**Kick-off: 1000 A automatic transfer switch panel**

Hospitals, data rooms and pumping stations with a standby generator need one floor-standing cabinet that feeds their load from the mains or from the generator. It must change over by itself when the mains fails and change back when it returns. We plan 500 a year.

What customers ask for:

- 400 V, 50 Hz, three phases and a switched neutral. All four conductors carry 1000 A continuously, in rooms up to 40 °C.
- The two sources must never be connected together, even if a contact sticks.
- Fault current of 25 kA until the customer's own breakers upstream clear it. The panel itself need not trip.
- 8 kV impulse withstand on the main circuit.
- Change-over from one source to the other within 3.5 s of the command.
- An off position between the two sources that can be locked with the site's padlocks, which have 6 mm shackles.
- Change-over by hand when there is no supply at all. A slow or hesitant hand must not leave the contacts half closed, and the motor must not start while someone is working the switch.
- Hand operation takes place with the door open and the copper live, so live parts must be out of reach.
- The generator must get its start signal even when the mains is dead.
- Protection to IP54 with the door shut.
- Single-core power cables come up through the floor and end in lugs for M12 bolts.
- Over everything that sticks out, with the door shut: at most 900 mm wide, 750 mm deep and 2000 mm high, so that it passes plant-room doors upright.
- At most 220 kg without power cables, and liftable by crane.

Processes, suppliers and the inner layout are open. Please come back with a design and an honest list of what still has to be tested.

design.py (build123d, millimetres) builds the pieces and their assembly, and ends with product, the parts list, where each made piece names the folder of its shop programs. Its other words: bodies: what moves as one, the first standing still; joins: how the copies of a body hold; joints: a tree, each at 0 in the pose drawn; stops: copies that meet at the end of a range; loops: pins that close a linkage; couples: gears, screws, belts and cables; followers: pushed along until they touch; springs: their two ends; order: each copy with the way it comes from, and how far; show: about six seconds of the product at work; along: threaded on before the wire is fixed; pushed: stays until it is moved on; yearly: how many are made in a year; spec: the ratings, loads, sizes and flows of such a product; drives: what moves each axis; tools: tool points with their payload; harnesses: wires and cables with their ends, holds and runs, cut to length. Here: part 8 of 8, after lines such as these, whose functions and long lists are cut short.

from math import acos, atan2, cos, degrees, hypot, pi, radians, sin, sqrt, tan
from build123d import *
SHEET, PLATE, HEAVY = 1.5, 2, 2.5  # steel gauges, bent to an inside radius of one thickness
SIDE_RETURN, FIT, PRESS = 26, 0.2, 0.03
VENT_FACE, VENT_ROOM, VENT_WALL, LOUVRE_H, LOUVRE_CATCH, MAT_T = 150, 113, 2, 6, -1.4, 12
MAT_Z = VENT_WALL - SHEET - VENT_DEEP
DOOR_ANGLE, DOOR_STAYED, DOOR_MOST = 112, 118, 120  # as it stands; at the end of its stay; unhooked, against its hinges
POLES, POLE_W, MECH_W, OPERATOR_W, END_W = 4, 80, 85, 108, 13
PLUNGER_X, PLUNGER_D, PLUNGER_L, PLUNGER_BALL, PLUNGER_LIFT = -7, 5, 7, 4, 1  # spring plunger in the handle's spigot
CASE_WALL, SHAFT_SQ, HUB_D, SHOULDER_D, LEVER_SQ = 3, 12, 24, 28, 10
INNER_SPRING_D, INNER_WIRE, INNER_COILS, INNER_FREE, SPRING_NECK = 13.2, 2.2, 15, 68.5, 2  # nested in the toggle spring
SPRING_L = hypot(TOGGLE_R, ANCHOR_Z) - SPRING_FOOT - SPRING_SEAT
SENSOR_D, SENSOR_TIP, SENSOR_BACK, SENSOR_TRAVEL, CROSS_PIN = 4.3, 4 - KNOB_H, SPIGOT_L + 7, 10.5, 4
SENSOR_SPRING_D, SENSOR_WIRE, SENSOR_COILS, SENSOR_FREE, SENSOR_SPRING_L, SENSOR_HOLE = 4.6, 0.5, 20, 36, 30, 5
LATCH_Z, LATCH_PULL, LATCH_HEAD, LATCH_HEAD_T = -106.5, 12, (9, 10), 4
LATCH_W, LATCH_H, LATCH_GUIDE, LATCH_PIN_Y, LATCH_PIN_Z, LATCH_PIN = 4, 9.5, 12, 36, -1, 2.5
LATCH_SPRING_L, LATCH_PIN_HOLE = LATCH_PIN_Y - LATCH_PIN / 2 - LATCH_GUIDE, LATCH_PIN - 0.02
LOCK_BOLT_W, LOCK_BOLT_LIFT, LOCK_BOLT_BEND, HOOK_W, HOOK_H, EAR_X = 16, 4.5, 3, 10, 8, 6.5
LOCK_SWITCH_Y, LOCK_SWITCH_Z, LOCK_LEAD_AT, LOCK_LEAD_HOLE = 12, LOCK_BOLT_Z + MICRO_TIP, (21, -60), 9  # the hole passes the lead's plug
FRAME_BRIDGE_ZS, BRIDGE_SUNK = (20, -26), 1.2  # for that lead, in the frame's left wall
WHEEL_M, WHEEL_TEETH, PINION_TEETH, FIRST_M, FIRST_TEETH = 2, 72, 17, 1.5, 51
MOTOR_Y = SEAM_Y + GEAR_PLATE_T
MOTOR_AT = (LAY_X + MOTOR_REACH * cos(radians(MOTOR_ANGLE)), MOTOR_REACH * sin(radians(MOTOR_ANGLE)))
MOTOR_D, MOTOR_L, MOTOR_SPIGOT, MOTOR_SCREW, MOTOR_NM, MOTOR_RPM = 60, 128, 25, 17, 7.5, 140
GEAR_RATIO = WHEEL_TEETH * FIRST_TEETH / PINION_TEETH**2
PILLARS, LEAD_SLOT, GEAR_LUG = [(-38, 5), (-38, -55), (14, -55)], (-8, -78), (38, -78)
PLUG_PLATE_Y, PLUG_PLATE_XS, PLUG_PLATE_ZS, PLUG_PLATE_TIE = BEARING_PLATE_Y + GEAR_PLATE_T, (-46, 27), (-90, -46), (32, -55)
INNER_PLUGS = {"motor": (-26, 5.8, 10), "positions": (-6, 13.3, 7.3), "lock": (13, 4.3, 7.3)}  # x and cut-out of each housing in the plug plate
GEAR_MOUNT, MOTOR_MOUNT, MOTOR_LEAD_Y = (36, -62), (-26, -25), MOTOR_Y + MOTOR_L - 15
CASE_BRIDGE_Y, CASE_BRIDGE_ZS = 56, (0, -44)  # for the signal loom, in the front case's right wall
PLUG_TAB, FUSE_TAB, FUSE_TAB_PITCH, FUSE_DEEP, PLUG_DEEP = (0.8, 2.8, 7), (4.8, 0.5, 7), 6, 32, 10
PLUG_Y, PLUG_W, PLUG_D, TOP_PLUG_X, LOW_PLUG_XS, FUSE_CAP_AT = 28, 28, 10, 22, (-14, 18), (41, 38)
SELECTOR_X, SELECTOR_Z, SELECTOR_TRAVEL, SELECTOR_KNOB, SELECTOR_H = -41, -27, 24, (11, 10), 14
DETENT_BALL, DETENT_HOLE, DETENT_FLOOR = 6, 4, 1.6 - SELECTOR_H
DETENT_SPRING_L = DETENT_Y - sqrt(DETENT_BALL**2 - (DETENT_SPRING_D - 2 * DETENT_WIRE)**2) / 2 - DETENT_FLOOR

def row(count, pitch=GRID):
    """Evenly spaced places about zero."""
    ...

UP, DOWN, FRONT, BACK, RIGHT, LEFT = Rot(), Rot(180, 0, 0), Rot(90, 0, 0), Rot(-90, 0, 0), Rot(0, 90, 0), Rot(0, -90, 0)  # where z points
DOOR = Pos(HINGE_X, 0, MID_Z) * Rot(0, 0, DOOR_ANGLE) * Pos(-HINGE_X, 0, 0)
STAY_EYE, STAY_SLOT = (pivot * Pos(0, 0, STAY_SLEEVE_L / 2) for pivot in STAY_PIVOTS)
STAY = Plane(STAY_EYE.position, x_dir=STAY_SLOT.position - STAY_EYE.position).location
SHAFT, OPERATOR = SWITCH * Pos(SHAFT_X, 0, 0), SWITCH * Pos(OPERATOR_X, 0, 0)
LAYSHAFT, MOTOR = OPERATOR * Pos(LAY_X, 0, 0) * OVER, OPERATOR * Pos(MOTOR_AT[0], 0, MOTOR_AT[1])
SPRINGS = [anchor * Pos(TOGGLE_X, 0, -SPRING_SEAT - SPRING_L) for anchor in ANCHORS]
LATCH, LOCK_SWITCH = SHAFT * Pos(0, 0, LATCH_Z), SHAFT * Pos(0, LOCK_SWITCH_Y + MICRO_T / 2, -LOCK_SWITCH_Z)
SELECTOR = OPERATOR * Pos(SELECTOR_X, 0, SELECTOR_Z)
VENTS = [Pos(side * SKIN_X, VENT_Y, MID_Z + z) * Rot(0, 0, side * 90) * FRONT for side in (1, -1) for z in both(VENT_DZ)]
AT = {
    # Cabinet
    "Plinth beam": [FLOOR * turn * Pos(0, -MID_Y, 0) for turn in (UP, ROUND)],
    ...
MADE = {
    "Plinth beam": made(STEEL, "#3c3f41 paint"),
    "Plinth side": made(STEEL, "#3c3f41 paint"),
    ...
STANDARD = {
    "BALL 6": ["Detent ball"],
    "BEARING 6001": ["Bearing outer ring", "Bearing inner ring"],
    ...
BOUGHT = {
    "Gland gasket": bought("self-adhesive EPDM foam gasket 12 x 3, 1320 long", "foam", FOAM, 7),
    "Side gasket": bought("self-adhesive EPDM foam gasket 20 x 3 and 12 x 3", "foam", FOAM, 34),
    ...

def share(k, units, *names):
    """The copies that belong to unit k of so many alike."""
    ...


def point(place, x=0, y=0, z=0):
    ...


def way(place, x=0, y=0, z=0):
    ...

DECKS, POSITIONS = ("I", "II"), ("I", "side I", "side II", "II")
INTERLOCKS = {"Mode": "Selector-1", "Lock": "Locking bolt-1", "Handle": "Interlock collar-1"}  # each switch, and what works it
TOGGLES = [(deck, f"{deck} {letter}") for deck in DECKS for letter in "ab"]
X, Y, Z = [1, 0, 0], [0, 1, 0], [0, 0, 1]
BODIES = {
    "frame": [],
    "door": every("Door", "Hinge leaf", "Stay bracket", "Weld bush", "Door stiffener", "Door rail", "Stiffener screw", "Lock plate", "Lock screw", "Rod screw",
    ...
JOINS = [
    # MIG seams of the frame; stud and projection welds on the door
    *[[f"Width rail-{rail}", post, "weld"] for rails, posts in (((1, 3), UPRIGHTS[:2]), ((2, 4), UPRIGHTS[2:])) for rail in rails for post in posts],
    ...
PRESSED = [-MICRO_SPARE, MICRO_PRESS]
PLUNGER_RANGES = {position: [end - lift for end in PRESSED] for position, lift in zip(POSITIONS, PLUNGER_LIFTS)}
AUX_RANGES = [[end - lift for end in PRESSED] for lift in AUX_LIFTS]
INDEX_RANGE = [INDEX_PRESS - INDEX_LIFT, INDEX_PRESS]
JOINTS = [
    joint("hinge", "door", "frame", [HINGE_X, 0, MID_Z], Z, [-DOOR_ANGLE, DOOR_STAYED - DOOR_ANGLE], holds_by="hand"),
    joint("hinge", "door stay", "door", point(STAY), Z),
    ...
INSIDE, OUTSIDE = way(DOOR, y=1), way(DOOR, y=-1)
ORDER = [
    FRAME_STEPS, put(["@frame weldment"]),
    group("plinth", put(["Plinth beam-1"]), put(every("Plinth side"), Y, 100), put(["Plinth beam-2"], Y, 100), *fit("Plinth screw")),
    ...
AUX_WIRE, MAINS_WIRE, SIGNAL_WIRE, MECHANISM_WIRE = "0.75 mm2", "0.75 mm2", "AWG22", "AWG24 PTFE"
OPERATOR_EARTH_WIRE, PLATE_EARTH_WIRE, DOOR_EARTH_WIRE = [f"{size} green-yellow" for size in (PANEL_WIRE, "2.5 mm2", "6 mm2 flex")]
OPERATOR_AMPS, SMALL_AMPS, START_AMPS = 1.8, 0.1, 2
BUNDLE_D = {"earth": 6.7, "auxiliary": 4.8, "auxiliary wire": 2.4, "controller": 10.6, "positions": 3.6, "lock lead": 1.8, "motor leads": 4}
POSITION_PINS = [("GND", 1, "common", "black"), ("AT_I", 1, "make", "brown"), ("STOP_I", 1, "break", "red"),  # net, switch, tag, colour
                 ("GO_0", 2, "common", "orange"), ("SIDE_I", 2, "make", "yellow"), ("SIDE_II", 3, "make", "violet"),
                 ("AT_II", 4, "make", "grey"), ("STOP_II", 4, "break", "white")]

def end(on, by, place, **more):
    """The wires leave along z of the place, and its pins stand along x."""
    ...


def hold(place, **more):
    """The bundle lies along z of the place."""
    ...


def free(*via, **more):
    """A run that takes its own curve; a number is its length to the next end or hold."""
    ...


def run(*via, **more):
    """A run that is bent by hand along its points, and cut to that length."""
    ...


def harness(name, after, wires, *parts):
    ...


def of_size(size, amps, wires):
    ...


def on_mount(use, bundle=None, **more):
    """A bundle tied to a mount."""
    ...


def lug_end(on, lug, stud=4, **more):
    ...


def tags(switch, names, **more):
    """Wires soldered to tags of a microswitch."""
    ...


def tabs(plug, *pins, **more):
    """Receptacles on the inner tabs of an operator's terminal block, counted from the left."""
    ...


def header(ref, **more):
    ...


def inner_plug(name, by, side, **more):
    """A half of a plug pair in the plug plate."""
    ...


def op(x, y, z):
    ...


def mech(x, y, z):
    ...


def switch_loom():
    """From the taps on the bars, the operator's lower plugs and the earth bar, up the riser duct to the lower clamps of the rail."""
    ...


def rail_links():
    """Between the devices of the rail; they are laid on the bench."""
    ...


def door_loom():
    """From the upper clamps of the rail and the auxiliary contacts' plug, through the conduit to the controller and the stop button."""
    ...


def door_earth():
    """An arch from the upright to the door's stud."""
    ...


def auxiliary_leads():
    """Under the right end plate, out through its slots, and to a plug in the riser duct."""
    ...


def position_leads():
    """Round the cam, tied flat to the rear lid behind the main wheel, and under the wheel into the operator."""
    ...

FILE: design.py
def lock_lead():
    """Handle switch and lock switch in series: along the frame's wall, out through it, and back in the slot of the operator's case."""
    (y, z), d, plug_x = LOCK_LEAD_AT, BUNDLE_D["lock lead"], INNER_PLUGS["lock"][0]
    wall, outside = CASE_WALL + d - MECH_W / 2, OPERATOR_W / 2 - d / 2 - FIT
    ends = {**{name.lower(): tags(f"{name} switch-1", ["common", "make"], out=Y) for name in ("Handle", "Lock")},
            "plug": inner_plug("lock", "Micro-Fit 2", BACK, mates="Operator signals.lock", after="@operator")}
    holds = {**{f"bridge {k}": hold(SHAFT * Pos(wall, y, v) * DOWN, tie="Mechanism frame-2") for k, v in enumerate(FRAME_BRIDGE_ZS, 1)},
             **{f"tape {k}": hold(OPERATOR * Pos(outside, v, z) * BACK, by="tape", on=f"Mechanism {half}-2", after="@deck II")
                for k, (half, v) in enumerate((("frame", 40), ("lid", 88)), 1)},
             "mount": on_mount("lock lead", after="@operator")}
    runs = [run("handle", mech(3, 34, 35), mech(-22, 32, 35), mech(wall, y, 33), "bridge 1", "bridge 2"),
            run("lock", mech(-4, 30, -42), mech(-20, 28, -39), mech(wall + 1, y + 1, -39), "bridge 2"),
            run("bridge 2", mech(wall + 1, y - 1, z), op(outside, y, z), "tape 1", "tape 2", op(outside, MOTOR_Y + 4.3, z), "mount"),
            run("mount", op(24, MOTOR_Y + 5, GEAR_MOUNT[1] - 2), op(30, 135, -72), op(30, 172, LEAD_SLOT[1]), op(plug_x, 172, LEAD_SLOT[1]), "plug")]
    wires = [("MODE", "lock.common", "plug.1", "pink"), ("UNLOCKED", "lock.make", "handle.make", "white"), ("READY", "handle.common", "plug.2", "grey")]
    return harness("Lock lead", "Handle switch screw-2", of_size(MECHANISM_WIRE, SMALL_AMPS, wires), {"ends": ends, "holds": holds, "runs": runs})


def operator_signals():
    """From the board along the case's right wall to the commands' terminal block, and through the gear plate to the plug plate."""
    x, y, (slot_x, slot_z) = OPERATOR_W / 2 - CASE_WALL - 4.3, CASE_BRIDGE_Y, LEAD_SLOT
    ends = {**{ref: header(ref) for ref in ("J3", "J4", "J5")}, "commands": tabs(2, 1, 2, 3, 4),
            **{name: inner_plug(name, by, FRONT, mates=f"{other}.plug", after="@operator front")
               for name, by, other in (("positions", "Micro-Fit 2x4", "Position leads"), ("lock", "Micro-Fit 2", "Lock lead"))}}
    holds = {**{f"bridge {k}": hold(OPERATOR * Pos(x, y, z) * DOWN, tie="Operator front case-1") for k, z in enumerate(CASE_BRIDGE_ZS, 1)},
             "fork": hold(OPERATOR * Pos(slot_x + 4, MOTOR_Y + 3, slot_z) * BACK, after="@operator front")}
    runs = [run("J4", op(-2, y - 6, 48), op(x - 6, y, 30), "bridge 1"), run("J3", op(38, y, 48), op(x, y, 24), "bridge 1"),
            run("J5", op(41, y - 2, 18), "bridge 1"), run("bridge 1", "bridge 2"),
            run("bridge 2", op(x, y, -60), op(30, y + 12, -56), op(16, 58, -42), op(15.5, PLUG_Y, -54), "commands"),
            run("bridge 2", op(x, y + 4, slot_z), op(slot_x + 4, 76, slot_z), "fork", cover="sleeve"), run("fork", "positions"), run("fork", "lock")]
    commands = (("READY", "grey"), ("GO_I", "brown"), ("GO_0", "orange"), ("GO_II", "white"))
    wires = [(net, f"J4.{pin}", f"positions.{pin}", colour) for pin, (net, _, _, colour) in enumerate(POSITION_PINS, 1)]
    wires += [("MODE", "J5.1", "lock.1", "pink"), ("READY", "J5.2", "lock.2", "grey")]
    wires += [(net, f"J3.{pin}", f"commands.{pin}", colour) for pin, (net, colour) in enumerate(commands, 1)]
    return harness("Operator signals", "Operator fuse-1", of_size(SIGNAL_WIRE, SMALL_AMPS, wires), {"ends": ends, "holds": holds, "runs": runs})


def operator_status():
    """From the board to the upper terminal block."""
    nets = (("+24V", "red"), ("AT_I", "brown"), ("AT_II", "white"), ("READY", "grey"), ("GND", "black"))
    wires = [(net, f"J6.{pin}", f"status.{pin}", colour) for pin, (net, colour) in enumerate(nets, 1)]
    lead = {"ends": {"J6": header("J6"), "status": tabs(0, 1, 2, 3, 4, 5)}, "runs": [free("J6", 55, op(21, 48, 54), "status")]}
    return harness("Operator status", "Operator fuse-1", of_size(SIGNAL_WIRE, SMALL_AMPS, wires), lead)


def operator_mains():
    """L through the fuse and N straight to the board."""
    fuse = [AT["Operator fuse"][0] * Pos(0, y, -FUSE_DEEP - FUSE_TAB[2]) * DOWN for y in row(2, FUSE_TAB_PITCH)]
    ends = {"block": tabs(1, 4, 5), "J1": header("J1", keyed="white housing, marked J1"),
            **{name: end("Operator fuse-1", "spade 4.8", tab) for name, tab in zip(("fuse in", "fuse out"), fuse)}}
    runs = [free("block", 105, op(-4, 44, -64), op(14, 62, -62), op(34, 58, -36), "fuse in"),
            free("block", 75, op(-6, 44, -70), op(14, 54, -72), "J1"), free("fuse out", 50, op(32, 52, -40), "J1")]
    wires = [("L unfused", "block.5", "fuse in.1", "brown"), ("L", "fuse out.1", "J1.1", "brown"), ("N", "block.4", "J1.2", "blue")]
    return harness("Operator mains", "Operator fuse-1", of_size(MAINS_WIRE, OPERATOR_AMPS, wires), {"ends": ends, "runs": runs})


def operator_earth():
    """From the supply's terminal block through the gear plate to a screw on its back."""
    ends, z = {"block": tabs(1, 3, mm2=1.5), "plate": lug_end("Gear plate-1", "Earth wire lug-3", after="Earth wire screw-3")}, LEAD_SLOT[1]
    lead = run("block", op(-14, PLUG_Y, -60), op(-14, 50, -60), op(-14, 66, -88), op(8, 80, -86), op(8, 94, z), op(8, MOTOR_Y + 3, z), "plate")
    return harness("Operator earth", "Operator fuse-1", [("PE", "block.3", "plate.1", OPERATOR_EARTH_WIRE)], {"ends": ends, "runs": [lead]})


def motor_wiring():
    """From the board to the plug plate, and the motor's own leads from there."""
    x, y, z = INNER_PLUGS["motor"][0], PLUG_PLATE_Y + 6, LEAD_SLOT[1]
    wires = lambda start: of_size(MAINS_WIRE, OPERATOR_AMPS, [("MOTOR_A", f"{start}.1", "plug.1", "red"), ("MOTOR_B", f"{start}.2", "plug.2", "black")])
    feed = {"ends": {"J2": header("J2", keyed="red housing, marked J2"),
                     "plug": inner_plug("motor", "Mini-Fit 2", FRONT, mates="Motor leads.plug", after="@operator front")},
            "runs": [free("J2", 115, op(-4, 60, -58), op(x, 80, z), "plug", cover="sleeve")]}
    leads = {"ends": {"motor": end("Motor case-1", "lead", MOTOR * Pos(0, MOTOR_LEAD_Y, 1 - MOTOR_D / 2) * DOWN, pitch=3),
                      "plug": inner_plug("motor", "Mini-Fit 2", BACK, mates="Motor feed.plug")},
             "holds": {"mount": on_mount("motor leads")},
             "runs": [run("motor", op(MOTOR_AT[0], MOTOR_LEAD_Y, 4), op(x, y, 0), "mount", op(x, y, -42), op(x, 182, -56), op(x, 182, z), "plug")]}
    return [harness("Motor feed", "Operator fuse-1", wires("J2"), feed), harness("Motor leads", "@operator front", wires("motor"), leads)]


HARNESSES = [position_leads(), lock_lead(), auxiliary_leads(), operator_mains(), operator_earth(), operator_status(), operator_signals(), *motor_wiring(),
             rail_links(), switch_loom(), door_loom(), door_earth()]

product = {
    "name": "Automatic transfer switch panel 1000 A",
    "yearly": 500,
    "pieces": {**{name: {"folder": name.lower().replace(" ", "_"), **entry} for name, entry in MADE.items()},
               **{name: {"bought": size} for size, names in STANDARD.items() for name in names}, **BOUGHT},
    "bodies": BODIES,

    "joins": JOINS,
    "joints": JOINTS,
    "stops": [{"joint": name, "at": at, "between": pair} for name, at, pair in (
        ("door", -DOOR_ANGLE, ["Seal-1", "Lock upright-1"]), ("door", DOOR_STAYED - DOOR_ANGLE, ["Door stay-1", "Stay sleeve-2"]),
        ("door handle", 0, ["Lock rod-1", "Rod screw-2"]), ("door handle", -90, ["Lock rod-1", "Rod screw-2"]),
        ("stop button", 0, ["Stop button-1", "Stop switch-1"]), ("stop button", 4, ["Stop button-1", "Stop switch-1"]),
        ("selector", 0, ["Selector-1", "Operator cover-1"]), ("selector", -SELECTOR_TRAVEL, ["Selector-1", "Operator cover-1"]),
        ("padlock latch", 0, ["Padlock latch-1", "Mechanism cover-1"]), ("padlock latch", LATCH_PULL, ["Latch pin-1", "Locking bolt-1"]),
        *[(f"{name.lower()} plunger", at, [f"{name} plunger-1", f"{name} switch-1"]) for name in INTERLOCKS for at in PRESSED],
        ("sensing pin", 0, ["Sensing pin-1", "Handle socket-1"]), ("sensing pin", SENSOR_TRAVEL, ["Sensing pin-1", "Transfer shaft-1"]),
        *[(f"index ball {k}", at, [f"Index ball-{k}", f"Index plunger-{k}"]) for k in (1, 2) for at in INDEX_RANGE],
        *[("catch ball", at, ["Catch ball-1", "Catch sleeve-1"]) for at in (-PLUNGER_LIFT, 0)],
        *[(f"auxiliary plunger {deck}", at, share(k, 2, "Auxiliary plunger", "Auxiliary switch")) for k, deck in enumerate(DECKS) for at in AUX_RANGES[k]],
        *[(f"plunger {position}", at, [f"Switch plunger-{k}", f"Position switch-{k}"])
          for k, position in enumerate(POSITIONS, 1) for at in PLUNGER_RANGES[position]])],
    "loops": [{"between": ["lock rod", "door handle"], "type": "slot", "at": point(AT["Lock pin"][0], z=8), "axis": INSIDE, "along": way(DOOR, x=1)},
              {"between": ["door stay", "frame"], "type": "slot", "at": point(STAY_SLOT), "axis": Z, "along": way(STAY, x=1)},
              {"between": ["locking bolt", "padlock latch"], "type": "slot", "at": point(LATCH, EAR_X + PLATE / 2, LATCH_PIN_Y, LATCH_PIN_Z), "axis": X,
               "along": list(Vector(0, LATCH_PULL, LOCK_BOLT_LIFT).normalized())}]
             + [{"between": [f"spring rod {name}", f"lever {deck}"], "at": point(rod), "axis": X} for (deck, name), rod in zip(TOGGLES, AT["Spring rod"])],
    "couples": [{"follows": "layshaft", "drive": "transfer shaft", "ratio": -WHEEL_TEETH / PINION_TEETH, "between": ["Layshaft-1", "Main wheel-1"]},
                {"follows": "motor shaft", "drive": "layshaft", "ratio": -FIRST_TEETH / PINION_TEETH, "between": ["Motor pinion-1", "First wheel-1"]}],
    "followers": [{"joint": f"{body} {deck}", "between": [share(k, 2, name)[0] for name in pair], "pushed": True} for k, deck in enumerate(DECKS)
                  for body, *pair in (("slide", "Cam slide", "Crank pin"), ("lever", "Lever pinion", "Rack"), ("rotors", "Rotor", "Rotor driver"))]
                 + [{"joint": f"plunger {position}", "between": [f"Switch plunger-{k}", "Position cam-1"], "toward": 1}
                    for k, position in enumerate(POSITIONS, 1)]
                 + [{"joint": f"{name.lower()} plunger", "between": [f"{name} plunger-1", cam], "toward": 1}
                    for name, cam in INTERLOCKS.items()]
                 + [{"joint": f"auxiliary plunger {deck}", "between": share(k, 2, "Auxiliary plunger", "Auxiliary cam"), "toward": 1}
                    for k, deck in enumerate(DECKS)]
                 + [{"joint": f"index ball {k}", "between": [f"Index ball-{k}", "Index cam-1"], "toward": 1} for k in (1, 2)]
                 + [{"joint": "detent ball", "between": ["Detent ball-1", "Operator front case-1"], "toward": 1},
                    {"joint": "catch ball", "between": ["Catch ball-1", "Handle holder-1"], "toward": 1}],
    "springs": [{"copy": f"{coil} spring-{k}", "from": [f"spring rod {name}", point(spring, z=seat)], "to": [f"anchor {name}", point(spring, z=SPRING_L)]}
                for k, ((_, name), spring) in enumerate(zip(TOGGLES, SPRINGS), 1) for coil, seat in (("Toggle", 0), ("Inner", SPRING_NECK))]
               + [{"copy": "Latch spring-1", "from": ["frame", point(LATCH, y=LATCH_GUIDE)],
                   "to": ["padlock latch", point(LATCH, y=LATCH_GUIDE + LATCH_SPRING_L)]},
                  {"copy": "Sensing spring-1", "from": ["sensing pin", point(SHAFT, y=SENSOR_BACK)],
                   "to": ["transfer shaft", point(SHAFT, y=SENSOR_BACK + SENSOR_SPRING_L)]},
                  {"copy": "Detent spring-1", "from": ["selector", point(SELECTOR, y=DETENT_FLOOR)],
                   "to": ["detent ball", point(SELECTOR, y=DETENT_FLOOR + DETENT_SPRING_L)]}],
    "drives": [{"joint": "transfer shaft", "by": ["Motor case-1", "Motor shaft-1"], "rated": round(0.93 * MOTOR_NM * GEAR_RATIO),
                "peak": round(1.5 * MOTOR_NM * GEAR_RATIO), "speed": round(6 * MOTOR_RPM / GEAR_RATIO), "brake": False}],
    "harnesses": HARNESSES,
    "order": ORDER,
    "show": [{"move": {name: to}, "seconds": seconds} for name, to, seconds in (
        ("transfer shaft", 90, 0.8), ("selector", -SELECTOR_TRAVEL, 0.2), ("padlock latch", LATCH_PULL, 0.2), ("padlock latch", 0, 0.2), ("selector", 0, 0.2),
        ("transfer shaft", 180, 0.8), ("transfer shaft", 0, 1.4),
        ("door", -DOOR_ANGLE, 1.1), ("door handle", -90, 0.3), ("door handle", 0, 0.3), ("door", 0, 1.1))],
    "spec": {"grams": 180000,
             "volts": 400, "amps": 1000, "hz": 50, "ka": 25, "bil_kv": 8, "watts_lost": 300, "cooling": "AN", "ip": "IP54",
             "swap": {"pull": Z, "grip": "Lifting eye-1", "release": "bolts of the plinth and the cable lugs", "live": False, "tools": True},
             "flows": [{"of": "air", "bar": 0, "bore": 4, "in": point(low, z=MAT_Z + MAT_T + VENT_WALL), "out": point(high, z=MAT_Z + MAT_T + VENT_WALL)}
                       for low, high in (VENTS[:2], VENTS[2:])],
             "mates": [["DIN rail-1", "DIN rail"], ["Fuse holder-1", "DIN foot"], ["Door-1", "cutout 144", point(AT["Controller"][0]), OUTSIDE],
                       ["Door-1", "22 mm hole", point(AT["Stop switch"][0]), OUTSIDE], ["Bar bolt-10", "stud M12"], ["Earth stud-2", "stud M10"]]},
}
